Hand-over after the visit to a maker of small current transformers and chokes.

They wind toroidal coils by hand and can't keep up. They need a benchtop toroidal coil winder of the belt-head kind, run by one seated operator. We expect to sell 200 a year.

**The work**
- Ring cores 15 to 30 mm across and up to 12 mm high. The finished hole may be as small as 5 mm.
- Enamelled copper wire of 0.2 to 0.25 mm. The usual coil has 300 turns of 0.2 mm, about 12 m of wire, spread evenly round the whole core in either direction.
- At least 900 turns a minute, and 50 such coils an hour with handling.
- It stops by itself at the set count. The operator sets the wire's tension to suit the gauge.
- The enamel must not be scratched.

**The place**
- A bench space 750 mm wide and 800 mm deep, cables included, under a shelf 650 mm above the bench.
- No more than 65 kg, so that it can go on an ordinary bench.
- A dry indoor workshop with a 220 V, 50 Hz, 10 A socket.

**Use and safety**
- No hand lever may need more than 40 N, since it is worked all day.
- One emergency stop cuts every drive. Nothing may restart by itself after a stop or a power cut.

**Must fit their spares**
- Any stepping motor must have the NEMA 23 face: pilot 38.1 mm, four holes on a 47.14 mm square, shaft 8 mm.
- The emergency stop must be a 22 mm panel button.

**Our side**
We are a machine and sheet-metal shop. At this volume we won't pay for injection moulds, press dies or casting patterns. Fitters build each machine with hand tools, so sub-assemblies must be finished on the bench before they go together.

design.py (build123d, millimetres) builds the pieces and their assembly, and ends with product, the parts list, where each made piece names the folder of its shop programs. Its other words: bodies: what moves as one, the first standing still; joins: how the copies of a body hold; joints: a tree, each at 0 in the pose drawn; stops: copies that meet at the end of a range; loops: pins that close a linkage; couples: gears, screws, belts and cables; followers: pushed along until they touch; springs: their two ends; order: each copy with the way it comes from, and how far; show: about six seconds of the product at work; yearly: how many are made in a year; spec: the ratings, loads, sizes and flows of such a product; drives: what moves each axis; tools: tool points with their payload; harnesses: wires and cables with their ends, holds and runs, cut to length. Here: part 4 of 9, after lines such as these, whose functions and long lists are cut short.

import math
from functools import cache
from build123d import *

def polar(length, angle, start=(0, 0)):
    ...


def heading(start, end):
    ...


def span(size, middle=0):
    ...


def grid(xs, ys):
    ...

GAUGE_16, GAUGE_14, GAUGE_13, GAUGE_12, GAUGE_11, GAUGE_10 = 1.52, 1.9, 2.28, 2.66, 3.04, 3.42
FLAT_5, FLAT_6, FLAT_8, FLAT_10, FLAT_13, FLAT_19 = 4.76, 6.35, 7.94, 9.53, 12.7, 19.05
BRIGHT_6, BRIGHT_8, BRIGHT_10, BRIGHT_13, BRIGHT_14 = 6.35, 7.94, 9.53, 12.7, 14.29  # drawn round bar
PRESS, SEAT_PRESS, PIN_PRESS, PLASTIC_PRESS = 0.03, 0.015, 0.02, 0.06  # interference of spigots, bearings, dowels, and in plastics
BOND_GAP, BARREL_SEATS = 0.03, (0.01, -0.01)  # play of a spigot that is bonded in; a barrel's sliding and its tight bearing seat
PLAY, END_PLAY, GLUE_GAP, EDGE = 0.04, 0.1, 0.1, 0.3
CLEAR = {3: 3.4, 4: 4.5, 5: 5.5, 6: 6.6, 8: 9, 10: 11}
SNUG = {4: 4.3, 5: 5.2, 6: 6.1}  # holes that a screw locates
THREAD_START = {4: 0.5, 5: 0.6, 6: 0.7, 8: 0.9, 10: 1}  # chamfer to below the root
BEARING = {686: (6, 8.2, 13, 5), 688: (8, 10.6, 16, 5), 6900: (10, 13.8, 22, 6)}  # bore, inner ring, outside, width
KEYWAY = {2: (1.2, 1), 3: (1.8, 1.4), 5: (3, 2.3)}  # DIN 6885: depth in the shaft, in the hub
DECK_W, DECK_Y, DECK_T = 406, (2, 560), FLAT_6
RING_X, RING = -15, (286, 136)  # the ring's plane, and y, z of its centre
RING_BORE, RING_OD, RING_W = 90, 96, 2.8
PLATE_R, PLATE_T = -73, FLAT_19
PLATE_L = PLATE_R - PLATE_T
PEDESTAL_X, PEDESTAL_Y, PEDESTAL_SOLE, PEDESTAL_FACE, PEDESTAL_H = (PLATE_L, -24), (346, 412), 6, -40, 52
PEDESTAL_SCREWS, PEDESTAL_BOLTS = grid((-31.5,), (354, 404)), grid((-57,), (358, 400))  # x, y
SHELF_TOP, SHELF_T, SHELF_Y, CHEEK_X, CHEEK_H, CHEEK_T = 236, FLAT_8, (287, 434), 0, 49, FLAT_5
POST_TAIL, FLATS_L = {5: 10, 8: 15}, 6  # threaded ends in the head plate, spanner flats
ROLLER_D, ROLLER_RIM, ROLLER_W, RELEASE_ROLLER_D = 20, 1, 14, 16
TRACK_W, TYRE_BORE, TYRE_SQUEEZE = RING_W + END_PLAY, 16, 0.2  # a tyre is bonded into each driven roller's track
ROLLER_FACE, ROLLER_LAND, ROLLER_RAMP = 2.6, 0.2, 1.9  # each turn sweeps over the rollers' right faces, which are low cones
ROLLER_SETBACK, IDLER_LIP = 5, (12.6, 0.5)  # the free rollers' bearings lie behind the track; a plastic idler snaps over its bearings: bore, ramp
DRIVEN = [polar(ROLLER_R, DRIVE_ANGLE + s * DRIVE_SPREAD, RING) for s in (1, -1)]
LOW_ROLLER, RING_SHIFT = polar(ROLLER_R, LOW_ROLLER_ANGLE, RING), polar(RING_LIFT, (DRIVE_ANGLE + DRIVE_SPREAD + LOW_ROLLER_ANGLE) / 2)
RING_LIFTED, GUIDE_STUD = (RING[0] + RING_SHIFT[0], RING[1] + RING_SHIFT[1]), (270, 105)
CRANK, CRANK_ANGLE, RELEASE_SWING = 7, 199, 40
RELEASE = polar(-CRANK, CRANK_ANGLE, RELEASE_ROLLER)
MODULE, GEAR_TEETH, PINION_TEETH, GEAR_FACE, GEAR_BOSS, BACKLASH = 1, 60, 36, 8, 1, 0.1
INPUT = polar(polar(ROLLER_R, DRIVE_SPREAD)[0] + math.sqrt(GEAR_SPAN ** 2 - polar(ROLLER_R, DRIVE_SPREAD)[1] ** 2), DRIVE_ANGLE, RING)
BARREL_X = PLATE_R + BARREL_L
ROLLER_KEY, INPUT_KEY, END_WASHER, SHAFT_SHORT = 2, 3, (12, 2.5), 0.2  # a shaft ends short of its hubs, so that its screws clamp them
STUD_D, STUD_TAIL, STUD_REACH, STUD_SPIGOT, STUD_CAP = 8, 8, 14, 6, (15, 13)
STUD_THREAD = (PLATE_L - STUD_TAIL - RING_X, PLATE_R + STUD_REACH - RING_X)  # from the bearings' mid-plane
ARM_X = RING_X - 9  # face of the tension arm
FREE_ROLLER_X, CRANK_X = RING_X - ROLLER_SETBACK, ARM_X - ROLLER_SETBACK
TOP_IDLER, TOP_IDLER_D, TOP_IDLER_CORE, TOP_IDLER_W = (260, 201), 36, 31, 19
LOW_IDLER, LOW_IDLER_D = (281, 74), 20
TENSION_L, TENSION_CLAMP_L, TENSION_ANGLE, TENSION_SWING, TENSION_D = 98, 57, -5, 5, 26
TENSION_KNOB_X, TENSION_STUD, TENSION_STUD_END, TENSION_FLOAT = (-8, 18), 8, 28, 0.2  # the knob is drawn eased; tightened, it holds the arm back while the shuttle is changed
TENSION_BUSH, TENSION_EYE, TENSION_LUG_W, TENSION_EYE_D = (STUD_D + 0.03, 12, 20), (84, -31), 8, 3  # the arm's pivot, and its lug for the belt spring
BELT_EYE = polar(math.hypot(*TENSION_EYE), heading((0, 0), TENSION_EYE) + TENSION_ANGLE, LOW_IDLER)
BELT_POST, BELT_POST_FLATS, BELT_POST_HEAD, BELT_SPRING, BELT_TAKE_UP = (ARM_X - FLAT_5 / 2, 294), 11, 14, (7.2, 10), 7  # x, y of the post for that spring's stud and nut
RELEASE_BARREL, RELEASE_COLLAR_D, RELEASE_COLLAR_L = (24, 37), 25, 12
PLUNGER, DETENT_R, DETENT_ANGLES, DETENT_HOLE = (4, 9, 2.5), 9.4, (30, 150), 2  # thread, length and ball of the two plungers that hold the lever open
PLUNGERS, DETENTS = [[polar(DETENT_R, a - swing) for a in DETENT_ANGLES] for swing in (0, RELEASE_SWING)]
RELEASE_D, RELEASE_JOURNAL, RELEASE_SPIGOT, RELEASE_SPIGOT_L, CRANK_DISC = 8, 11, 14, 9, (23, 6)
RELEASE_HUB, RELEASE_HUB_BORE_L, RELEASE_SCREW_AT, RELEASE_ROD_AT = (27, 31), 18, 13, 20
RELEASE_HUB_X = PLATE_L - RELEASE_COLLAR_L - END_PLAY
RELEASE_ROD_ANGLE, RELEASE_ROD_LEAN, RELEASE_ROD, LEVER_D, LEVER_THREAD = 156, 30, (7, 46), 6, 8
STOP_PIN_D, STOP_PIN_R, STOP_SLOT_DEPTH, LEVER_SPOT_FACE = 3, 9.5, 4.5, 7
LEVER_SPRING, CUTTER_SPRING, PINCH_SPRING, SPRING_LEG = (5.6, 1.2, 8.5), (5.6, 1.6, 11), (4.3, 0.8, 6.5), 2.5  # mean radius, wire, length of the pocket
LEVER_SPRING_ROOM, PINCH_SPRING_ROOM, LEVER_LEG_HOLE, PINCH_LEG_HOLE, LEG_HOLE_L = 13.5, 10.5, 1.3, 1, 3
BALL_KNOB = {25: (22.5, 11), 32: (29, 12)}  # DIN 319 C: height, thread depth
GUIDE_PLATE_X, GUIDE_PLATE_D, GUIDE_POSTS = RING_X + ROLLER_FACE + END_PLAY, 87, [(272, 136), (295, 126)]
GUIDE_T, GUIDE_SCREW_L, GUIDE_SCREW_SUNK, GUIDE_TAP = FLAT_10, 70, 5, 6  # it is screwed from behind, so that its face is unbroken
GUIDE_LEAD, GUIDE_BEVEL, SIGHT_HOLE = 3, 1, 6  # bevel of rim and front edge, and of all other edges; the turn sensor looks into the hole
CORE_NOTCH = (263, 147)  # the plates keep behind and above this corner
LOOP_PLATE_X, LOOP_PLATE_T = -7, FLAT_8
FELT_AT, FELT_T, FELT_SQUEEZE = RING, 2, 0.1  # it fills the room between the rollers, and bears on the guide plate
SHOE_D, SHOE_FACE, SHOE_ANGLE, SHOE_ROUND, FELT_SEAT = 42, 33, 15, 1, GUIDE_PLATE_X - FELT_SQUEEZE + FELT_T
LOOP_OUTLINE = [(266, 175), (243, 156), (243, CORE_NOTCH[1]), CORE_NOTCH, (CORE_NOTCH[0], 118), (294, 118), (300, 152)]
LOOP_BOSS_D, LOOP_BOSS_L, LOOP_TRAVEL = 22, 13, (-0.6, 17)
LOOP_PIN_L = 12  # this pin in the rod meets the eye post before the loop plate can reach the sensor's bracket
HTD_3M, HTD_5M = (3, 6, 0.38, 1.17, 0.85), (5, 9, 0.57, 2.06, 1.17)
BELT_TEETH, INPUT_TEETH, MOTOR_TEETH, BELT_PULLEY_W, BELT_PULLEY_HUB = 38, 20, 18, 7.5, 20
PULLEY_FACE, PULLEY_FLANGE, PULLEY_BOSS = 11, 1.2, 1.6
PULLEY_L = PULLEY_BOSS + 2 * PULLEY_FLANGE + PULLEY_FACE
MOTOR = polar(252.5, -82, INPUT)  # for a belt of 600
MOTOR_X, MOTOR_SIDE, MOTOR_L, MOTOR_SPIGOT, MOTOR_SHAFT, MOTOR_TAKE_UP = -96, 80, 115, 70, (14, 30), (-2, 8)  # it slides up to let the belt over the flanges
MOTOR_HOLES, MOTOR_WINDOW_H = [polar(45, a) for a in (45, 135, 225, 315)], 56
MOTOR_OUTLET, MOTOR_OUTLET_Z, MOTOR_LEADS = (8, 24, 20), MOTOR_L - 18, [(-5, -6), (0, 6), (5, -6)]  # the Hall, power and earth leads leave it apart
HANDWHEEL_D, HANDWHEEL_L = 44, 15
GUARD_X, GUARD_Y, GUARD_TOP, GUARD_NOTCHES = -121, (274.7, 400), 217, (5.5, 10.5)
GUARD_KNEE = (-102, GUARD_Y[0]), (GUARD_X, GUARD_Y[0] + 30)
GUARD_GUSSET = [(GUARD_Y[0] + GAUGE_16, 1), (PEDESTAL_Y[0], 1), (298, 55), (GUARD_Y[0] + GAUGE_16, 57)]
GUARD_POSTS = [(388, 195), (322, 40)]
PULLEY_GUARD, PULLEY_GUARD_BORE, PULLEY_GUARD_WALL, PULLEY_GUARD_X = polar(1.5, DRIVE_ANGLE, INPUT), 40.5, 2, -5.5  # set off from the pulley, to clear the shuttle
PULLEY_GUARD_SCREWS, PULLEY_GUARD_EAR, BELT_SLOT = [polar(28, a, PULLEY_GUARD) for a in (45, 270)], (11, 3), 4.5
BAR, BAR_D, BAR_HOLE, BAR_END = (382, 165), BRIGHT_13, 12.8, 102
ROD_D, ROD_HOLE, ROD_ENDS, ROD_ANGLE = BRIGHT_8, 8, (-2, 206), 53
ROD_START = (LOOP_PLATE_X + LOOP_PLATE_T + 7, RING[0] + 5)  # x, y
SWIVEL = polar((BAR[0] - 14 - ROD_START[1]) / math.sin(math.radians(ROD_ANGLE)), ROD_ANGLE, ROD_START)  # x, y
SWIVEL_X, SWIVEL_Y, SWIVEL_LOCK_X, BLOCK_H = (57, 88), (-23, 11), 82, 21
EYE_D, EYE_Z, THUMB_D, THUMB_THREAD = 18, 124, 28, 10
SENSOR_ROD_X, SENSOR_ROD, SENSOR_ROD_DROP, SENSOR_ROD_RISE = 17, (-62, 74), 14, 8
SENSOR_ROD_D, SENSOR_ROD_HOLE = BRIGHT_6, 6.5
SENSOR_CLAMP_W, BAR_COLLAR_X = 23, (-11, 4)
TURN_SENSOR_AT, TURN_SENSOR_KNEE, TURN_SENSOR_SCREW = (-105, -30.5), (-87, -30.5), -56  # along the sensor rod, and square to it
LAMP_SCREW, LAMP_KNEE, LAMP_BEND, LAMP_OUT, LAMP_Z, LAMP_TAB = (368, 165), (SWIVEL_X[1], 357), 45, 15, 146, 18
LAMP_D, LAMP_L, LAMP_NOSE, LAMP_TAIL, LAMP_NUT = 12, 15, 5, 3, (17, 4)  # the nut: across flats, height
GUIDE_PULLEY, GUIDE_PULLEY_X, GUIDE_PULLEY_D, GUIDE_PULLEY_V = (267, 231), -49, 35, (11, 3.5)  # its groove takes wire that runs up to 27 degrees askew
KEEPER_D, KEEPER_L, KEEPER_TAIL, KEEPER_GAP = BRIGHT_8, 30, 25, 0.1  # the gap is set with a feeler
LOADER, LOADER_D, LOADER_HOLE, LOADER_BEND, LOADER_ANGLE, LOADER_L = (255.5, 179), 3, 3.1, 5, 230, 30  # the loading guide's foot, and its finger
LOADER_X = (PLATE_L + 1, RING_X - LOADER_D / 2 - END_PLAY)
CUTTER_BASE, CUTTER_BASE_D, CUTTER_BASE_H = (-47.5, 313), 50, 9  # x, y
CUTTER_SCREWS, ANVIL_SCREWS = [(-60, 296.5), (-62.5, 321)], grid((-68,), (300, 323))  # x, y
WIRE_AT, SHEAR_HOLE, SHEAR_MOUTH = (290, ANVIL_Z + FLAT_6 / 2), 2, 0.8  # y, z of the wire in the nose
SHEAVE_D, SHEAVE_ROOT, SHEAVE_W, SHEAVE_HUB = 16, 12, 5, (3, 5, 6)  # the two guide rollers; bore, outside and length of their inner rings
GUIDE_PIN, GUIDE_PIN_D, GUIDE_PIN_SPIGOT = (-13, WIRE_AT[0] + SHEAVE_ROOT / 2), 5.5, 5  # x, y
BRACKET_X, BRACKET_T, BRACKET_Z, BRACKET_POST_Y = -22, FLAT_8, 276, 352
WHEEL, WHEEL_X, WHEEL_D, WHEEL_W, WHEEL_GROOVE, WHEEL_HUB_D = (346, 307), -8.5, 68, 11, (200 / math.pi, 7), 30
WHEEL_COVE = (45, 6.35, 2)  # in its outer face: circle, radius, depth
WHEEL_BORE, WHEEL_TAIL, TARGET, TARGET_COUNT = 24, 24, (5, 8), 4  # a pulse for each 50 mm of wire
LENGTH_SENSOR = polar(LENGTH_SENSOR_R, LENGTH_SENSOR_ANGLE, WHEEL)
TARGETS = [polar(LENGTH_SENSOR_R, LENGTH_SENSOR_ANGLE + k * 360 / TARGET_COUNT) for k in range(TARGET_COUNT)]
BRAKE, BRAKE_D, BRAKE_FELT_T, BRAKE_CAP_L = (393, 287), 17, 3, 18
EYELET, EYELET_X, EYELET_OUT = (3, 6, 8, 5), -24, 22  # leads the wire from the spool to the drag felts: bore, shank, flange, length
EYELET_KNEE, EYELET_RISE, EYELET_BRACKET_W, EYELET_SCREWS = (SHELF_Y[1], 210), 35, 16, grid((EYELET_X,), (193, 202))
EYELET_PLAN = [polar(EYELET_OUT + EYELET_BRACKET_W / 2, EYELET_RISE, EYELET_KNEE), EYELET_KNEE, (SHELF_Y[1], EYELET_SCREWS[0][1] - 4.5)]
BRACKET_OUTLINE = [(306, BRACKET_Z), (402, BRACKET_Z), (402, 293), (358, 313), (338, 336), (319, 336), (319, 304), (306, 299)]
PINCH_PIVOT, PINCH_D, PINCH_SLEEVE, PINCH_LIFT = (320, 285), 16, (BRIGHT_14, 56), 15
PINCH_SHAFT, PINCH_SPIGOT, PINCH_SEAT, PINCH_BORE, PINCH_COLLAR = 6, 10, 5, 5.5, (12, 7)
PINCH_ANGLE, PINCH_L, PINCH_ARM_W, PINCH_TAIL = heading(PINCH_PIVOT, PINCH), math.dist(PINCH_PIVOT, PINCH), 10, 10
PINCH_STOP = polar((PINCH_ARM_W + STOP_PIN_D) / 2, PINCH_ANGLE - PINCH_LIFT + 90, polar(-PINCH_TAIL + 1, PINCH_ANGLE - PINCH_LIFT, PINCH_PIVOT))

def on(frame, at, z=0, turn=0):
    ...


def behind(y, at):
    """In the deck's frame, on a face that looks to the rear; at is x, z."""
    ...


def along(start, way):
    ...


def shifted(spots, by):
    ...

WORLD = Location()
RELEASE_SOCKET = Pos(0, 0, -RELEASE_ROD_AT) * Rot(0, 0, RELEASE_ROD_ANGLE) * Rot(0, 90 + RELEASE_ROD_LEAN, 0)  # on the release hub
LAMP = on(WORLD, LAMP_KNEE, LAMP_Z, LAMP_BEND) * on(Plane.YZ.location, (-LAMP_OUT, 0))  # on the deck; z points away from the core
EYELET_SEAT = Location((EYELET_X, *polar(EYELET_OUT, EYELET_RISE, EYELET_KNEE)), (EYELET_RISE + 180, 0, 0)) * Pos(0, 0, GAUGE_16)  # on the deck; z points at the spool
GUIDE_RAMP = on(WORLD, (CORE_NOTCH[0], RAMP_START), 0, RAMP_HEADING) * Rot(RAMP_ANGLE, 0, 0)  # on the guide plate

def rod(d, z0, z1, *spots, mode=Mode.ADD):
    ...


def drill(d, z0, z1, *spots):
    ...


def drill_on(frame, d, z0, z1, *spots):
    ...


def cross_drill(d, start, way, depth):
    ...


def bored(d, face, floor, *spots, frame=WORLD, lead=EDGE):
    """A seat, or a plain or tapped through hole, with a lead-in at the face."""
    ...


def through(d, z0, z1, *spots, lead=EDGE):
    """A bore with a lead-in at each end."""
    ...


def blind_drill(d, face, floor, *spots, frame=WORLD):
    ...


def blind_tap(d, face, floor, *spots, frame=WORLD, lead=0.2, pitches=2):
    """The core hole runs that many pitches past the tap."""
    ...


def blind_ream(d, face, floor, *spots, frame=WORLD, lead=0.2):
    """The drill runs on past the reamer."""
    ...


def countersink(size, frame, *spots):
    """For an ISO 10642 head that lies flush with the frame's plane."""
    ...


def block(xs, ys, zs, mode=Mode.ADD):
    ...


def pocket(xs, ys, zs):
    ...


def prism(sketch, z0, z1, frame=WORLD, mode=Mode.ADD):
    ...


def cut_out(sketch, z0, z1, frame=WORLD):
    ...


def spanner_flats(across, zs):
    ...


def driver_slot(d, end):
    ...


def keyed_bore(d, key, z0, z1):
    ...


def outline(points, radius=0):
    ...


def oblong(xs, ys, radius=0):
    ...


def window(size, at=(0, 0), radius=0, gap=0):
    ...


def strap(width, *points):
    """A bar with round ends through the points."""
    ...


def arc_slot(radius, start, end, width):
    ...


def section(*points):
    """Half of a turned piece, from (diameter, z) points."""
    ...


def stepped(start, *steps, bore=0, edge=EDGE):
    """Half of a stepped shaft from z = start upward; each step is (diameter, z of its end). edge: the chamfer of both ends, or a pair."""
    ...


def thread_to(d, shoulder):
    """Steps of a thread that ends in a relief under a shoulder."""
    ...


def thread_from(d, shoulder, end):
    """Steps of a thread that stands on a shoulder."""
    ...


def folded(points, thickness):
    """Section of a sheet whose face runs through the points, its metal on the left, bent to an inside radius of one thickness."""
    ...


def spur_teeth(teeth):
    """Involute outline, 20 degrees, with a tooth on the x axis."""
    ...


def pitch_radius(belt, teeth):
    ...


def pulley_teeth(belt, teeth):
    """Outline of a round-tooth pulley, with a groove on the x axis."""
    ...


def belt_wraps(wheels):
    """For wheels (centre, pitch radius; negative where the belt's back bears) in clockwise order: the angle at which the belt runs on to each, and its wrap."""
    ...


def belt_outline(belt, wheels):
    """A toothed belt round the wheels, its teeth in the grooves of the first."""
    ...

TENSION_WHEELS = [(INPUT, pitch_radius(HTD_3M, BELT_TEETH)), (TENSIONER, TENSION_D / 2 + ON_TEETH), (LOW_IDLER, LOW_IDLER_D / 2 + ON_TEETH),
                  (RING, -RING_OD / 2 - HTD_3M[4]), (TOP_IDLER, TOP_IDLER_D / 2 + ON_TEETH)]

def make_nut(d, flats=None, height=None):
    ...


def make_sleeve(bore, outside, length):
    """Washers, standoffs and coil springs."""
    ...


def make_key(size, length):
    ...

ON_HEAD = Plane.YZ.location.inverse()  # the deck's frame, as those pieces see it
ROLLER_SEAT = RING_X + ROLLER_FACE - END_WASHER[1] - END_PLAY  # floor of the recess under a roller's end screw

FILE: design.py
def head_gear(teeth, bearing, key):
    bore, inner, _, _ = BEARING[bearing]
    with BuildPart() as gear:
        extrude(spur_teeth(teeth), GEAR_FACE, dir=(0, 0, 1))
        rod(inner, GEAR_FACE, GEAR_FACE + GEAR_BOSS)
        keyed_bore(bore, key, 0, GEAR_FACE + GEAR_BOSS)
    return gear.part


@cache
def make_head_gear():
    with BuildPart() as gear:
        add(head_gear(GEAR_TEETH, 6900, INPUT_KEY))
        drill(INPUT_KEY, 0, GEAR_FACE + GEAR_BOSS, (BEARING[6900][0] / 2 + KEYWAY[INPUT_KEY][1], 0))  # a round back, so that the laminate is not notched
    return gear.part


@cache
def make_roller_pinion():
    return head_gear(PINION_TEETH, 688, ROLLER_KEY)


def ring_groove(d, floor, z=0):
    """Steps of a shuttle roller whose track lies at z."""
    return (d + 2 * ROLLER_RIM, z - TRACK_W / 2), (floor, z + TRACK_W / 2), (d + 2 * ROLLER_RIM, z + ROLLER_FACE)


def wire_ramp(d, z=0):
    rim = d + 2 * ROLLER_RIM
    revolve(section((rim, z + TRACK_W / 2 + ROLLER_LAND), (rim, z + ROLLER_FACE), (rim - 2 * ROLLER_RAMP, z + ROLLER_FACE)), Axis.Z, mode=Mode.SUBTRACT)


@cache
def make_drive_roller():
    with BuildPart() as roller:
        revolve(stepped(BARREL_X - RING_X, (BEARING[688][1], BARREL_X - RING_X + 1), (14, -ROLLER_W / 2), *ring_groove(ROLLER_D, TYRE_BORE), edge=0.1), Axis.Z)
        wire_ramp(ROLLER_D)
        keyed_bore(BEARING[688][0], ROLLER_KEY, BARREL_X - RING_X, ROLLER_FACE)
        bored(END_WASHER[0] + 1, ROLLER_FACE, ROLLER_SEAT - RING_X)
    return roller.part


@cache
def make_roller_tyre():
    with BuildPart() as tyre:
        revolve(stepped(-TRACK_W / 2, (ROLLER_D + 2 * TYRE_SQUEEZE, TRACK_W / 2), bore=TYRE_BORE, edge=0), Axis.Z)
    return tyre.part


IDLER_SEAT, IDLER_BORE = BEARING[686][3], BEARING[686][2] - 2  # each idler has two 686 side by side about its mid-plane


def idler(start, *steps, press=PLASTIC_PRESS, edge=0.5):
    with BuildPart() as wheel:
        revolve(stepped(start, *steps, bore=IDLER_BORE, edge=edge), Axis.Z)
        seat, (lip, ramp), face = BEARING[686][2] - press, IDLER_LIP, steps[-1][1]
        if press == PLASTIC_PRESS:
            revolve(section((0, -IDLER_SEAT), (seat, -IDLER_SEAT), (seat, IDLER_SEAT), (lip, IDLER_SEAT + ramp), (lip + 2 * EDGE, face), (0, face)), Axis.Z, mode=Mode.SUBTRACT)
        else:
            bored(seat, face, -IDLER_SEAT)
    return wheel.part


def free_roller(d):
    with BuildPart() as roller:
        add(idler(-ROLLER_W / 2, *ring_groove(d, d, ROLLER_SETBACK), edge=(0.5, 0.1)))
        wire_ramp(d, ROLLER_SETBACK)
    return roller.part


@cache
def make_lower_roller():
    return free_roller(ROLLER_D)


@cache
def make_release_roller():
    return free_roller(RELEASE_ROLLER_D)


@cache
def make_top_idler():
    return idler(ROLLER_W / 2 - TOP_IDLER_W, (TOP_IDLER_CORE, ROLLER_W / 2), press=SEAT_PRESS)


@cache
def make_idler_tyre():
    with BuildPart() as tyre:
        revolve(stepped(ROLLER_W / 2 - TOP_IDLER_W, (TOP_IDLER_D, ROLLER_W / 2 - 0.5), bore=TOP_IDLER_CORE + GLUE_GAP, edge=0.6), Axis.Z)
    return tyre.part


def belt_idler(d):
    return idler(-ROLLER_W / 2, (d + 3, -HTD_3M[1] / 2 - 0.5), (d, HTD_3M[1] / 2 + 0.5), (d + 3, ROLLER_W / 2))


@cache
def make_low_idler():
    return belt_idler(LOW_IDLER_D)


@cache
def make_tension_roller():
    return belt_idler(TENSION_D)


def stud(start, edge, *steps):
    """An idler's axle about the idler's mid-plane, tapped for the screw that clamps the inner rings."""
    with BuildPart() as axle:
        revolve(stepped(start, *steps, (STUD_D, -IDLER_SEAT), (BEARING[686][0], IDLER_SEAT - END_PLAY), edge=(edge, 0.2)), Axis.Z)
        blind_tap(4, IDLER_SEAT - END_PLAY, IDLER_SEAT - 9.5)
    return axle.part


@cache
def make_idler_stud():
    return stud(STUD_THREAD[0], THREAD_START[STUD_D])


@cache
def make_short_stud():
    return stud(ARM_X - FLAT_5 - RING_X, EDGE, (STUD_SPIGOT + PRESS, ARM_X - RING_X), (10, ARM_X - RING_X + 1.5))


@cache
def make_stud_cap():
    with BuildPart() as cap:
        revolve(stepped(0, STUD_CAP, edge=0.8), Axis.Z)
        through(STUD_D, 0, STUD_CAP[1])
        spanner_flats(13, (STUD_CAP[1] - FLATS_L, STUD_CAP[1]))
    return cap.part


@cache
def make_belt_pulley():
    (bore, inner, _, _), start = BEARING[6900], BARREL_X - RING_X
    with BuildPart() as pulley:
        revolve(stepped(start, (inner, start + 1), (BELT_PULLEY_HUB, -BELT_PULLEY_W / 2), edge=0), Axis.Z)
        prism(pulley_teeth(HTD_3M, BELT_TEETH), *span(BELT_PULLEY_W))
        keyed_bore(bore, INPUT_KEY, start, BELT_PULLEY_W / 2)
    return pulley.part


def flanged_pulley(teeth, bore, key, hub):
    """A bought HTD 5M pulley about the belt's mid-plane; its hub points left."""
    with BuildPart() as pulley:
        prism(pulley_teeth(HTD_5M, teeth), *span(PULLEY_FACE))
        for side in (-1, 1):
            rod(2 * pitch_radius(HTD_5M, teeth) + 4, side * PULLEY_FACE / 2, side * (PULLEY_FACE / 2 + PULLEY_FLANGE))
        rod(22, -PULLEY_FACE / 2 - PULLEY_FLANGE - hub, PULLEY_FACE / 2 + PULLEY_FLANGE + (0 if hub else PULLEY_BOSS))
        keyed_bore(bore, key, -PULLEY_L - hub, PULLEY_L)
        if hub:
            cross_drill(4, (0, 0, -PULLEY_FACE / 2 - PULLEY_FLANGE - hub / 2), (-1, 0, 0), 12)
    return pulley.part


def make_belt(belt, wheels):
    with BuildPart() as band:
        prism(belt_outline(belt, wheels), *span(belt[1]))
    return band.part


@cache
def make_handwheel():
    with BuildPart() as wheel:
        revolve(stepped(0, (HANDWHEEL_D, 8), (18, HANDWHEEL_L), edge=0), Axis.Z)
        fillet(wheel.edges().filter_by(GeomType.CIRCLE).group_by(SortBy.RADIUS)[-1], 2.5)
        keyed_bore(BEARING[6900][0], INPUT_KEY, 0, HANDWHEEL_L)
    return wheel.part


GUARD_PLAN = [(PLATE_L - 0.3, GUARD_Y[1]), (GUARD_X, GUARD_Y[1]), GUARD_KNEE[1], GUARD_KNEE[0], (PLATE_L - 0.3, GUARD_Y[0])]


@cache
def make_belt_guard():
    with BuildPart() as guard:
        prism(folded(GUARD_PLAN, GAUGE_16), 1, GUARD_TOP)
        drill_on(Plane.YZ.location, CLEAR[4], GUARD_X, GUARD_X + GAUGE_16, *GUARD_POSTS)
        drill_on(Plane.YZ.location, 22, GUARD_X, GUARD_X + GAUGE_16, INPUT)
        for (_, z), notch in zip((GUIDE_STUD, LOW_IDLER), GUARD_NOTCHES):  # round the stud caps
            cut_out(oblong((-20, notch), span(30)), *span(STUD_CAP[0] + 2, z), on(WORLD, GUARD_KNEE[0], 0, heading(*GUARD_KNEE)))
    return guard.part


@cache
def make_guard_top():
    with BuildPart() as lid:
        extrude(outline(GUARD_PLAN, 2 * GAUGE_16), GAUGE_16)
    return lid.part


@cache
def make_guard_gusset():  # closes the guard under the head plate
    with BuildPart() as gusset:
        extrude(outline(GUARD_GUSSET, 1), GAUGE_16)
    return gusset.part


@cache
def make_pulley_guard():
    """A cup over the tension belt's pulley. Its two slots are open toward the head plate, so that it comes off with the belt in place."""
    (on_at, wrap), outside = belt_wraps(TENSION_WHEELS)[0], PULLEY_GUARD_BORE + 2 * PULLEY_GUARD_WALL
    with BuildSketch() as wall:
        with Locations(PULLEY_GUARD):
            Circle(outside / 2)
            Circle(PULLEY_GUARD_BORE / 2, mode=Mode.SUBTRACT)
        for angle, side in ((on_at, 90), (on_at - wrap, -90)):
            start = polar(pitch_radius(HTD_3M, BELT_TEETH) - HTD_3M[2], angle, INPUT)
            add(strap(BELT_SLOT, start, polar(outside, angle + side, start)), mode=Mode.SUBTRACT)
        fillet(wall.vertices(), 0.6)
    with BuildPart() as guard:
        for at in PULLEY_GUARD_SCREWS:
            prism(strap(PULLEY_GUARD_EAR[0], PULLEY_GUARD, at), PLATE_R, PLATE_R + PULLEY_GUARD_EAR[1])
        drill(PULLEY_GUARD_BORE, PLATE_R, PULLEY_GUARD_X, PULLEY_GUARD)
        drill(CLEAR[4], PLATE_R, PULLEY_GUARD_X, *PULLEY_GUARD_SCREWS)
        prism(wall.sketch, PLATE_R, PULLEY_GUARD_X - PULLEY_GUARD_WALL)
        rod(outside, PULLEY_GUARD_X - PULLEY_GUARD_WALL, PULLEY_GUARD_X, PULLEY_GUARD)
        fillet(guard.edges().group_by(Axis.Z)[-1], 1.5)
        drill(RING_OD + 2 * sum(HTD_3M[2:]) + 1, RING_X - HTD_3M[1], PULLEY_GUARD_X, RING_LIFTED)  # room for shuttle and belt as they are pushed off the rollers
    return guard.part


MOTOR_BRACKET_PLAN = [(PEDESTAL_FACE, -DECK_T), (MOTOR_X - FLAT_5, -DECK_T), (MOTOR_X - FLAT_5, MOTOR[1] - 48)]  # x, z


@cache
def make_motor_bracket():
    with BuildSketch() as opening:
        for d, (y, z) in [(MOTOR_SPIGOT + 0.5, MOTOR), *[(CLEAR[6], at) for at in shifted(MOTOR_HOLES, MOTOR)]]:
            add(strap(d, *[(y, z + slide) for slide in MOTOR_TAKE_UP]))
        add(window((MOTOR_SPIGOT + 0.5, MOTOR_WINDOW_H), (MOTOR[0], MOTOR[1] + sum(MOTOR_TAKE_UP) / 2), 3))  # the screws' slots run into the spigot's
    with BuildPart() as bracket:
        prism(folded(MOTOR_BRACKET_PLAN, FLAT_5), *span(MOTOR_SIDE + 16, -MOTOR[0]), Plane.XZ.location)
        drill(CLEAR[8], -DECK_T - FLAT_5, -DECK_T, *PEDESTAL_BOLTS)
        cut_out(opening.sketch, MOTOR_X - FLAT_5, MOTOR_X, Plane.YZ.location)
    return bracket.part


@cache
def make_motor_case():
    with BuildPart() as case:
        extrude(window((MOTOR_SIDE, MOTOR_SIDE), radius=6), 12)
        prism(window((MOTOR_SIDE, MOTOR_SIDE), radius=18), 12, MOTOR_L)
        rod(MOTOR_SPIGOT, -3, 0)
        drill(MOTOR_SHAFT[0] + 0.1, -3, 20)
        drill(6, 0, 12, *MOTOR_HOLES)
        block((MOTOR_SIDE / 2, MOTOR_SIDE / 2 + MOTOR_OUTLET[0]), span(MOTOR_OUTLET[1]), span(MOTOR_OUTLET[2], MOTOR_OUTLET_Z))
    return case.part


@cache
def make_motor_shaft():
    d, length = MOTOR_SHAFT
    with BuildPart() as shaft:
        revolve(stepped(-length, (d, 20), edge=0.5), Axis.Z)
        add(Pos(d / 2 - KEYWAY[5][0], 0, -17) * Plane.YZ.location * make_key(5, 20))
    return shaft.part


# ---------------------------------------------------------------- belt tensioner
@cache
def make_tension_arm():
    """Floats on the belt spring, which keeps 5 to 18 N in the belt and so sets the wire's tension."""
    with BuildPart() as arm:
        extrude(strap(14, (0, 0), (TENSION_L, 0)), FLAT_5)
        rod(TENSION_BUSH[1] + 6, 0, FLAT_5)
        prism(strap(TENSION_LUG_W, (TENSION_EYE[0], 0), TENSION_EYE), 0, FLAT_5)
        prism(arc_slot(TENSION_CLAMP_L, -TENSION_SWING, TENSION_SWING, TENSION_STUD + 10), 0, FLAT_5)
        cut_out(arc_slot(TENSION_CLAMP_L, -TENSION_SWING, TENSION_SWING, TENSION_STUD + 0.2), 0, FLAT_5)
        bored(TENSION_BUSH[1] - PIN_PRESS, FLAT_5, 0)
        drill(TENSION_EYE_D, 0, FLAT_5, TENSION_EYE)
        bored(STUD_SPIGOT, FLAT_5, 0, (TENSION_L, 0))
    return arm.part


@cache
def make_tension_post():
    with BuildPart() as post:
        revolve(stepped(PLATE_R - POST_TAIL[8], *thread_to(8, PLATE_R), (BRIGHT_13, ARM_X - FLAT_5), (TENSION_STUD, TENSION_STUD_END), edge=THREAD_START[8]), Axis.Z)
        spanner_flats(11, (PLATE_R, PLATE_R + FLATS_L))
    return post.part


@cache
def make_tension_sleeve():
    with BuildPart() as sleeve:
        revolve(stepped(0, (12, TENSION_KNOB_X[0] - ARM_X - TENSION_FLOAT), bore=TENSION_STUD + 0.2), Axis.Z)
    return sleeve.part


@cache
def make_belt_spring_post():
    head = span(BELT_POST_HEAD, BELT_EYE[1])
    with BuildPart() as post:
        revolve(stepped(0, (BRIGHT_13, head[1])), Axis.Z)
        blind_tap(5, 0, 11)
        spanner_flats(BELT_POST_FLATS, head)
        cross_drill(SNUG[5], (-BRIGHT_13, 0, BELT_EYE[1]), (1, 0, 0), 2 * BRIGHT_13)
    return post.part


@cache
def make_tension_knob():
    length = TENSION_KNOB_X[1] - TENSION_KNOB_X[0]
    waist = [(20.5, 12), (19, length - 4)]
    with BuildPart() as knob:
        revolve(section((0, 0), (22, 0), (25, 1.5), (25, 11), *waist, (22, length - 3), (22, length - 1), (20, length), (0, length)), Axis.Z)
        fillet([knob.edges().filter_by(GeomType.CIRCLE).sort_by_distance((d / 2, 0, z))[0] for d, z in waist], 1.2)
        through(TENSION_STUD, 0, length)
    return knob.part

# ---------------------------------------------------------------- shuttle release
@cache
def make_release_barrel():
    with BuildPart() as bush:
        revolve(stepped(-RELEASE_SPIGOT_L, (RELEASE_SPIGOT - BOND_GAP, 0), RELEASE_BARREL, edge=(0.4, 0.6)), Axis.Z)
        through(RELEASE_JOURNAL, -RELEASE_SPIGOT_L, RELEASE_BARREL[1])
    return bush.part


@cache
def make_release_collar():
    face = -RELEASE_COLLAR_L
    with BuildPart() as collar:
        revolve(stepped(face, (RELEASE_COLLAR_D, 0), (RELEASE_SPIGOT - BOND_GAP, RELEASE_SPIGOT_L), edge=(0.2, 0.4)), Axis.Z)
        through(RELEASE_D, face, RELEASE_SPIGOT_L, lead=0.2)
        blind_ream(STOP_PIN_D - PIN_PRESS, face, face + 6.5, (0, -STOP_PIN_R))
        blind_drill(LEVER_LEG_HOLE, face, face + LEG_HOLE_L, (-LEVER_SPRING[0], 0))
        drill(PLUNGER[0], face, 0, *PLUNGERS)
    return collar.part


@cache
def make_release_shaft():
    """The release roller's stud is pressed into its crank."""
    tail, (disc, thick) = RELEASE_HUB_X - RELEASE_HUB_BORE_L + 0.5, CRANK_DISC
    with BuildPart() as shaft:
        revolve(stepped(tail, (RELEASE_D - PLAY, PLATE_R - RELEASE_SPIGOT_L), (RELEASE_JOURNAL - PLAY, PLATE_R + RELEASE_BARREL[1]), (13, CRANK_X - thick), (disc, CRANK_X)), Axis.Z)
        blind_ream(STUD_SPIGOT, CRANK_X, CRANK_X - FLAT_5 - 0.2, polar(CRANK, CRANK_ANGLE), lead=EDGE)
        pocket(span(RELEASE_D), (-RELEASE_D, 0.5 - RELEASE_D / 2), (tail, RELEASE_HUB_X - RELEASE_SCREW_AT + 4))
    return shaft.part


@cache
def make_release_hub():
    (d, length), (radius, _, coils) = RELEASE_HUB, LEVER_SPRING
    with BuildPart() as hub:
        revolve(stepped(-length, (d, 0), edge=(2, EDGE)), Axis.Z)
        bored(LEVER_SPRING_ROOM, 0, -coils)
        blind_ream(RELEASE_D, -coils, -RELEASE_HUB_BORE_L, lead=0)
        blind_drill(LEVER_LEG_HOLE, -coils, -coils - LEG_HOLE_L, (radius, 0))
        cut_out(arc_slot(STOP_PIN_R, 270 - RELEASE_SWING, 270, STOP_PIN_D + PLAY), -STOP_SLOT_DEPTH, 0)
        blind_drill(DETENT_HOLE, 0, -DETENT_HOLE, *DETENTS)
        cross_drill(4, (0, 0, -RELEASE_SCREW_AT), (0, -1, 0), d)
        blind_tap(LEVER_D, d, RELEASE_ROD[0] - 1.5, frame=RELEASE_SOCKET)
        drill_on(RELEASE_SOCKET, LEVER_SPOT_FACE, d / 2, d)
    return hub.part


def lever_rod(length, knob):
    """Bright bar, turned down at both ends."""
    start, end = LEVER_THREAD + 2, length - BALL_KNOB[knob][1] - 3
    with BuildPart() as lever:
        revolve(stepped(0, (LEVER_D, length), edge=THREAD_START[LEVER_D]), Axis.Z)
        revolve(section((LEVER_D, start), (BRIGHT_6, start + 0.5), (BRIGHT_6, end - 0.5), (LEVER_D, end)), Axis.Z)
    return lever.part


@cache
def make_release_lever():
    return lever_rod(RELEASE_ROD[1] - RELEASE_ROD[0], 32)


# ---------------------------------------------------------------- loop plates, support bar and sensors
SIGHT_AT = tuple((on(WORLD, BAR, 0, SENSOR_ROD_RISE) * Pos(0, -SENSOR_ROD_DROP) * Pos(*TURN_SENSOR_AT)).position)[:2]
ROLLER_ROOMS = [strap(d, at, polar(d, heading(RING, at), at)) for d, spots in ((ROLLER_D + 5, (*DRIVEN, LOW_ROLLER)), (34, (RELEASE,))) for at in spots]


def guide_outline():
    """A disc that clears the lifted shuttle, cut off behind the core."""
    with BuildSketch() as shape:
        with Locations(RING):
            Circle(GUIDE_PLATE_D / 2)
        with Locations(RING_LIFTED):
            Circle(RING_BORE / 2 - 0.3, mode=Mode.INTERSECT)
        add(oblong((RING[0] - RING_OD, CORE_NOTCH[0]), span(RING_OD, RING[1])), mode=Mode.SUBTRACT)
        fillet(shape.vertices().group_by(Axis.X)[0], GUIDE_LEAD + 1)
    return shape.sketch


@cache
def make_guide_plate():
    """The taut wire comes round under the core and meets the ramp, which begins behind the shuttle's mid-plane and lifts it on to the polished face."""
    with BuildPart() as plate:
        prism(guide_outline(), -GUIDE_T, 0)
        chamfer(plate.edges().group_by(Axis.Z)[-1], GUIDE_LEAD)
        split(bisect_by=Plane(GUIDE_RAMP), keep=Keep.BOTTOM)
        for room in ROLLER_ROOMS:
            cut_out(room, -GUIDE_T, 0)
            extrude(Pos(0, 0, -GUIDE_BEVEL) * room, 2 * GUIDE_BEVEL, dir=(0, 0, 1), taper=-45, mode=Mode.SUBTRACT)
        bored(SIGHT_HOLE, 0, -GUIDE_T, SIGHT_AT, lead=GUIDE_BEVEL)
        blind_tap(4, -GUIDE_T, GUIDE_TAP - GUIDE_T, *GUIDE_POSTS)
    return plate.part


SHOE_SCREWS = grid((0,), span(12))
LOOP_SCREWS = shifted(SHOE_SCREWS, FELT_AT)


@cache
def make_loop_plate():
    with BuildPart() as plate:
        extrude(outline(LOOP_OUTLINE, 2.5), LOOP_PLATE_T)
        chamfer(plate.edges().group_by(Axis.Z)[-1], 1)
        drill(CLEAR[3], 0, LOOP_PLATE_T, *LOOP_SCREWS)
    return plate.part


def shoe_section(cover=0):
    """A low cone with a flat top and a round rim, or its skin with a cover of that thickness."""
    slope = math.radians(SHOE_ANGLE)
    d, flat, top = SHOE_D + 2 * cover, SHOE_FACE + 2 * cover * math.tan(slope / 2), LOOP_PLATE_X - FELT_SEAT + cover
    with BuildSketch() as shape:
        add(outline([(0, 0), (d / 2, 0), (d / 2, top - (d - flat) / 2 * math.tan(slope)), (flat / 2, top), (0, top)]))
        fillet(shape.vertices().group_by(Axis.X)[-1].sort_by(Axis.Y)[-1], SHOE_ROUND + cover)
    return Plane.XZ * shape.sketch


@cache
def make_loop_shoe():
    """Gives the felt its shape."""
    face = LOOP_PLATE_X - FELT_SEAT
    with BuildPart() as shoe:
        revolve(shoe_section(), Axis.Z)
        drill(CLEAR[3], 0, face, *SHOE_SCREWS)
        countersink(3, Pos(0, 0, face), *SHOE_SCREWS)
    return shoe.part


@cache
def make_loop_felt():
    """A cap over the shoe. With the guide plate it makes a wedge of 15 degrees all round, so that the wire meets no cut edge."""
    with BuildPart() as felt:
        revolve(shoe_section(FELT_T), Axis.Z)
        revolve(shoe_section(), Axis.Z, mode=Mode.SUBTRACT)
    return felt.part


ROD_WAY = (*polar(1, ROD_ANGLE), 0)
LOOP_BOSS_X = LOOP_PLATE_X + LOOP_PLATE_T
LOOP_PIN = along((-LOOP_PIN_L / 2, 0, math.dist(ROD_START, SWIVEL) - (EYE_D + STOP_PIN_D) / 2 - LOOP_TRAVEL[1]), (1, 0, 0))  # on the loop rod
ROD_SOCKET = Pos(-RING[0], -RING[1], -LOOP_BOSS_X) * ON_HEAD * along((*ROD_START, RING[1]), ROD_WAY)  # on the loop boss


@cache
def make_loop_boss():
    with BuildPart() as boss:
        revolve(stepped(0, (LOOP_BOSS_D, LOOP_BOSS_L - 2), (LOOP_BOSS_D - 4, LOOP_BOSS_L + 2), edge=1), Axis.Z)
        blind_tap(3, 0, 6.5, *shifted(LOOP_SCREWS, (-RING[0], -RING[1])))
        drill_on(ROD_SOCKET, ROD_HOLE, ROD_ENDS[0], LOOP_BOSS_D)
    return boss.part


@cache
def make_loop_rod():
    with BuildPart() as bar:
        revolve(stepped(ROD_ENDS[0], (ROD_D, ROD_ENDS[1]), edge=(EDGE, 0.8)), Axis.Z)
        drill_on(LOOP_PIN, STOP_PIN_D - PIN_PRESS, 0, LOOP_PIN_L)
    return bar.part


@cache
def make_support_bar():
    with BuildPart() as bar:
        revolve(stepped(PLATE_R - POST_TAIL[8], *thread_to(8, PLATE_R), (BAR_D, BAR_END), edge=THREAD_START[8]), Axis.Z)
        spanner_flats(11, (PLATE_R, PLATE_R + FLATS_L))
    return bar.part


def bar_block(xs, ys, zs, screw, screw_x):
    """A block on the support bar, locked by a screw from above."""
    with BuildPart() as clamp:
        prism(oblong(ys, zs, 1.5), *xs)
        through(BAR_HOLE, *xs)
        bored(screw, -zs[1], 0, (0, screw_x), frame=Plane.XZ.location, lead=0.2)
    return clamp.part


@cache
def make_swivel_block():
    with BuildPart() as swivel:
        add(bar_block(SWIVEL_X, SWIVEL_Y, span(BLOCK_H), 4, SWIVEL_LOCK_X))
        cross_drill(CLEAR[6], (SWIVEL[1] - BAR[0], -BLOCK_H, SWIVEL[0]), (0, 1, 0), 2 * BLOCK_H)
        blind_tap(4, SWIVEL_X[1], SWIVEL_X[1] - 7.5, (LAMP_SCREW[0] - BAR[0], LAMP_SCREW[1] - BAR[1]))
    return swivel.part


@cache
def make_bar_collar():
    return bar_block(BAR_COLLAR_X, span(SENSOR_CLAMP_W), span(SENSOR_CLAMP_W), 5, sum(BAR_COLLAR_X) / 2)


@cache
def make_sensor_clamp():
    low, half = -SENSOR_ROD_DROP - 10, SENSOR_CLAMP_W / 2
    with BuildPart() as clamp:
        add(bar_block((-half, half), (-half, half), (low, half), 5, 0))
        cross_drill(SENSOR_ROD_HOLE, (-half, -SENSOR_ROD_DROP, 0), (1, 0, 0), SENSOR_CLAMP_W)
        cross_drill(5, (0, low, 0), (0, 1, 0), -SENSOR_ROD_DROP - low)
    return clamp.part


@cache
def make_eye_post():
    top = BAR[1] - BLOCK_H / 2
    with BuildPart() as post:
        revolve(stepped(EYE_Z, (EYE_D, top), edge=0.8), Axis.Z)
        cross_drill(ROD_HOLE, (-EYE_D, 0, RING[1]), (1, 0, 0), 2 * EYE_D)
        bored(6, EYE_Z, top)
    return post.part


@cache
def make_thumb_screw():
    """The tip lies on z = 0; both lands of the head are knurled."""
    with BuildPart() as screw:
        revolve(stepped(-28, (THUMB_D, -21), (THUMB_D - 3, -19.4), (THUMB_D, -16), (12, -THUMB_THREAD), *thread_from(6, -THUMB_THREAD, 0), edge=THREAD_START[6]), Axis.Z)
    return screw.part


SENSOR_FLAT = 2.3  # from the rod's axis


@cache
def make_sensor_rod():
    with BuildPart() as bar:
        revolve(stepped(SENSOR_ROD[0], (SENSOR_ROD_D, SENSOR_ROD[1]), edge=0.6), Axis.Z)
        pocket((SENSOR_FLAT, SENSOR_ROD_D), span(SENSOR_ROD_D), (SENSOR_ROD[0], TURN_SENSOR_SCREW + 9))
        cross_drill(3, (-SENSOR_ROD_D, 0, TURN_SENSOR_SCREW), (1, 0, 0), 2 * SENSOR_ROD_D)
    return bar.part


@cache
def make_sensor_bracket():
    with BuildPart() as bracket:
        prism(strap(11, (TURN_SENSOR_SCREW, 0), TURN_SENSOR_KNEE, TURN_SENSOR_AT), -GAUGE_13, 0)
        drill(CLEAR[3], -GAUGE_13, 0, (TURN_SENSOR_SCREW, 0))
        drill(6.2, -GAUGE_13, 0, TURN_SENSOR_AT)
    return bracket.part


LAMP_PLAN = [(LAMP_KNEE[0], LAMP_SCREW[0] + 5), LAMP_KNEE, polar(LAMP_OUT + LAMP_TAB / 2, LAMP_BEND - 90, LAMP_KNEE)]  # x, y


@cache
def make_lamp_bracket():
    """Bent so that the lamp looks at the core."""
    with BuildPart() as bracket:
        low, top = LAMP_Z - LAMP_TAB / 2, LAMP_SCREW[1] + 5
        prism(folded(LAMP_PLAN, GAUGE_13), low, top)
        pocket(span(10, LAMP_KNEE[0]), (LAMP_KNEE[1] + 9, BAR[0]), (low, top - 14))
        cut_out(oblong((-LAMP_TAB, LAMP_OUT - 9), (LAMP_TAB / 2, 2 * LAMP_TAB)), -1, GAUGE_13 + 1, LAMP)
        drill_on(Plane.YZ.location, CLEAR[4], LAMP_KNEE[0], LAMP_KNEE[0] + GAUGE_13, LAMP_SCREW)
        drill_on(LAMP, LAMP_D + 0.2, 0, GAUGE_13)
    return bracket.part


@cache
def make_threaded_barrel(d, length, tail):
    """Sensor or lamp: its face lies on z = 0 and looks up, the cable leaves its tail."""
    with BuildPart() as case:
        revolve(stepped(-length - tail, (0.7 * d, -length), (d, 0)), Axis.Z)
    return case.part


def make_work_lamp():
    """Its nut draws the collar against the bracket."""
    with BuildPart() as lamp:
        add(make_threaded_barrel(LAMP_D, LAMP_L, LAMP_TAIL))
        with Locations((0, 0, -LAMP_NOSE - GAUGE_13 - LAMP_NUT[1])):
            add(make_nut(LAMP_D, *LAMP_NUT))
    return lamp.part


# ================================================================ wire feed and cutter
FEED_POST, FEED_POST_STUD = (BRACKET_X - BRACKET_T / 2, BRACKET_POST_Y), 12
BRACKET_L = BRACKET_X - BRACKET_T
PINCH_END = BRACKET_L - PINCH_SLEEVE[1]
PINCH_ARM_X = BRACKET_X + END_PLAY
BRAKE_DISC_X = WHEEL_X + BRAKE_FELT_T
BRAKE_DISC_T, BRAKE_SPRING, BRAKE_ROOM, BRAKE_WINDOW_AT = GAUGE_16, (7.4, 9, 9.5), (10, 8), 160


@cache
def make_guide_pulley():
    width, depth = GUIDE_PULLEY_V
    with BuildPart() as pulley:
        add(idler(-6.5, (GUIDE_PULLEY_D, 6.5), edge=EDGE))
        revolve(section(*grid((GUIDE_PULLEY_D,), span(width)), (GUIDE_PULLEY_D - 2 * depth, 0)), Axis.Z, mode=Mode.SUBTRACT)
        fillet(pulley.edges().filter_by(GeomType.CIRCLE).sort_by_distance((GUIDE_PULLEY_D / 2 - depth, 0, 0))[0], 1.2)
    return pulley.part


@cache
def make_pulley_stud():
    seat = PLATE_R - GUIDE_PULLEY_X
    with BuildPart() as axle:
        add(stud(seat - POST_TAIL[8], THREAD_START[8], *thread_to(8, seat), (15.5, seat + FLATS_L)))
        spanner_flats(14, (seat + 2, seat + FLATS_L))
    return axle.part


@cache
def make_keeper_pin():
    """Keeps the wire on the guide pulley; a nut holds it in the head plate."""
    with BuildPart() as pin:
        revolve(stepped(-KEEPER_TAIL, (5, 0), (KEEPER_D, KEEPER_L), edge=THREAD_START[5]), Axis.Z)
        driver_slot(KEEPER_D, KEEPER_L)
    return pin.part


@cache
def make_guide_pin():
    """Carries the roller that turns the wire toward the cutter."""
    top = WIRE_AT[1] - SHEAVE_HUB[2] / 2 - SHELF_TOP
    with BuildPart() as pin:
        revolve(stepped(-7, (GUIDE_PIN_SPIGOT + PRESS, 0), (GUIDE_PIN_D, top), edge=(EDGE, 0.2)), Axis.Z)
        blind_tap(3, top, top - 7)
    return pin.part


@cache
def make_loading_guide():
    """A polished rod whose bent finger holds the wire in the shuttle's plane, just before the groove."""
    foot, knee = LOADER_X
    with BuildPart() as pin:
        with BuildLine(Plane.XZ) as middle:
            FilletPolyline((0, foot), (0, knee), (LOADER_L, knee), radius=LOADER_BEND)
        with BuildSketch(Plane.XY.offset(foot)):
            Circle(LOADER_D / 2)
        sweep(path=middle.line)
    return pin.part


@cache
def make_feed_post():
    height = BRACKET_Z - SHELF_TOP
    with BuildPart() as post:
        revolve(stepped(0, (BRIGHT_13, height), *thread_from(5, height, height + FEED_POST_STUD), edge=(EDGE, THREAD_START[5])), Axis.Z)
        blind_tap(5, 0, 10)
    return post.part


@cache
def make_feed_bracket():
    with BuildPart() as bracket:
        prism(outline(BRACKET_OUTLINE, 4), -BRACKET_T, 0)
        for d, at in ((SNUG[6], WHEEL), (8, LENGTH_SENSOR), (5, BRAKE), (STOP_PIN_D, PINCH_STOP)):
            bored(d, 0, -BRACKET_T, at)
        bored(PINCH_SPIGOT, -BRACKET_T, 0, PINCH_PIVOT)
        blind_tap(5, 0, FEED_POST_STUD + 1.5, frame=along((BRACKET_POST_Y, BRACKET_Z, -BRACKET_T / 2), (0, 1, 0)))
        cross_drill(3, (*LENGTH_SENSOR, -BRACKET_T / 2), (0, 1, 0), 15)
    return bracket.part


@cache
def make_eyelet_bracket():
    with BuildPart() as bracket:
        prism(folded(EYELET_PLAN, GAUGE_16), *span(EYELET_BRACKET_W, EYELET_X), Plane.YZ.location)
        fillet(bracket.edges().filter_by(EYELET_SEAT.z_axis), 6)
        fillet(bracket.edges().filter_by(Axis.Y), 2)
        drill_on(EYELET_SEAT, EYELET[1] + GLUE_GAP, -GAUGE_16, 0)
        for at in EYELET_SCREWS:
            drill_on(behind(SHELF_Y[1], at), CLEAR[3], 0, GAUGE_16)
    return bracket.part


@cache
def make_measuring_wheel():
    """One turn in the groove measures 200 mm of wire."""
    (floor, width), half, (circle, radius, depth) = WHEEL_GROOVE, WHEEL_W / 2, WHEEL_COVE
    with BuildPart() as wheel:
        revolve(stepped(-half, (WHEEL_D, -width / 2), (floor, width / 2), (WHEEL_D, half), edge=0.8), Axis.Z)
        bored(WHEEL_BORE, half, -half, lead=0.5)
        with Locations((0, 0, half - depth + radius)):
            Torus(circle / 2, radius, mode=Mode.SUBTRACT)
        blind_ream(TARGET[0] - PRESS, -half, TARGET[1] - half, *TARGETS)  # for the sensor's targets
    return wheel.part


@cache
def make_wheel_hub():
    return idler(-6.5, (WHEEL_BORE + PLASTIC_PRESS, WHEEL_W / 2), (WHEEL_HUB_D, WHEEL_W / 2 + 2.5), press=SEAT_PRESS)


@cache
def make_wheel_axle():
    return stud(BRACKET_L - WHEEL_TAIL - WHEEL_X, THREAD_START[6], (6, BRACKET_X - WHEEL_X), (BRIGHT_13, BRACKET_X - WHEEL_X + 5))


@cache
def make_pinch_sleeve():
    (d, length), (radius, _, coils) = PINCH_SLEEVE, PINCH_SPRING
    with BuildPart() as sleeve:
        revolve(stepped(-length, (d, 0), (PINCH_SPIGOT + PRESS, BRACKET_T), edge=0.5), Axis.Z)
        bored(PINCH_SHAFT, BRACKET_T, -length)
        bored(PINCH_SPRING_ROOM, -length, coils - length, lead=0.2)
        blind_drill(PINCH_LEG_HOLE, coils - length, coils + LEG_HOLE_L - length, (-radius, 0))
    return sleeve.part


@cache
def make_pinch_shaft():
    with BuildPart() as shaft:
        revolve(stepped(PINCH_END - 13, (PINCH_SHAFT - PLAY, PINCH_ARM_X), (PINCH_SEAT + PRESS, PINCH_ARM_X + FLAT_5), edge=(0.5, EDGE)), Axis.Z)
    return shaft.part


@cache
def make_pinch_collar():
    d, length = PINCH_COLLAR
    with BuildPart() as collar:
        revolve(stepped(-length, (d, 0), edge=(0.6, 0.2)), Axis.Z)
        through(PINCH_SHAFT, -length, 0, lead=0.2)
        blind_drill(PINCH_LEG_HOLE, 0, -LEG_HOLE_L, (PINCH_SPRING[0], 0))
        cross_drill(3, (0, 0, -length / 2), (0, 1, 0), d)
    return collar.part


@cache
def make_pinch_arm():
    with BuildPart() as arm:
        extrude(strap(PINCH_ARM_W, (-PINCH_TAIL, 0), (PINCH_L, 0)), FLAT_5)
        bored(PINCH_SEAT, 0, FLAT_5, lead=0.2)
        bored(4, 0, FLAT_5, (PINCH_L, 0), lead=0.2)
    return arm.part


@cache
def make_pinch_pin():
    with BuildPart() as pin:
        revolve(stepped(PINCH_ARM_X, *thread_to(4, PINCH_ARM_X + FLAT_5), (PINCH_BORE - 2 * PLAY, WHEEL_X + 1.6), (7.5, WHEEL_X + 3.4), edge=(THREAD_START[4], EDGE)), Axis.Z)
        driver_slot(7.5, WHEEL_X + 3.4)
    return pin.part


@cache
def make_pinch_roller():
    half = WHEEL_GROOVE[1] / 2 - 0.3
    with BuildPart() as roller:
        revolve(stepped(PINCH_ARM_X + FLAT_5 + END_PLAY - WHEEL_X, (9, -half), (PINCH_D, half), bore=PINCH_BORE), Axis.Z)
        bored(PINCH_BORE + 3, half, 1.5)
    return roller.part


@cache
def make_drag_stud():
    seat = WHEEL_X - BRAKE_FELT_T
    with BuildPart() as pin:
        revolve(stepped(BRACKET_L - 1, *thread_to(5, BRACKET_X), (10, seat - 2), (BRAKE_D, seat), (5, BRAKE_DISC_X + BRAKE_CAP_L + 3), edge=THREAD_START[5]), Axis.Z)
        spanner_flats(8, (BRACKET_X, BRACKET_X + FLATS_L))
    return pin.part


def make_drag_felt():
    return make_sleeve(SNUG[5], BRAKE_D, BRAKE_FELT_T)


def make_drag_disc():
    return make_sleeve(SNUG[5], BRAKE_D, BRAKE_DISC_T)


@cache
def make_drag_nut():
    """A hollow thumb nut over the spring, with a window to see how far it is set."""
    with BuildPart() as nut:
        revolve(stepped(0, (BRAKE_D, BRAKE_CAP_L), edge=1.2), Axis.Z)
        bored(5, BRAKE_CAP_L, 0)
        bored(BRAKE_ROOM[0], 0, BRAKE_ROOM[1])
        cut_out(strap(3.2, (0, 0), (0, BRAKE_ROOM[1] - 2.5)), 0, BRAKE_D, Rot(0, 0, BRAKE_WINDOW_AT) * Plane.YZ.location)
    return nut.part


CUTTER_FOOT = SHELF_TOP + CUTTER_BASE_H


@cache
def make_cutter_base():
    with BuildPart() as base:
        revolve(stepped(0, (CUTTER_BASE_D, CUTTER_BASE_H - 4), (CUTTER_BASE_D - 2, CUTTER_BASE_H), edge=0.8), Axis.Z)
        drill(CLEAR[4], 0, CUTTER_BASE_H, *shifted(CUTTER_SCREWS, (-CUTTER_BASE[0], -CUTTER_BASE[1])))
    return base.part
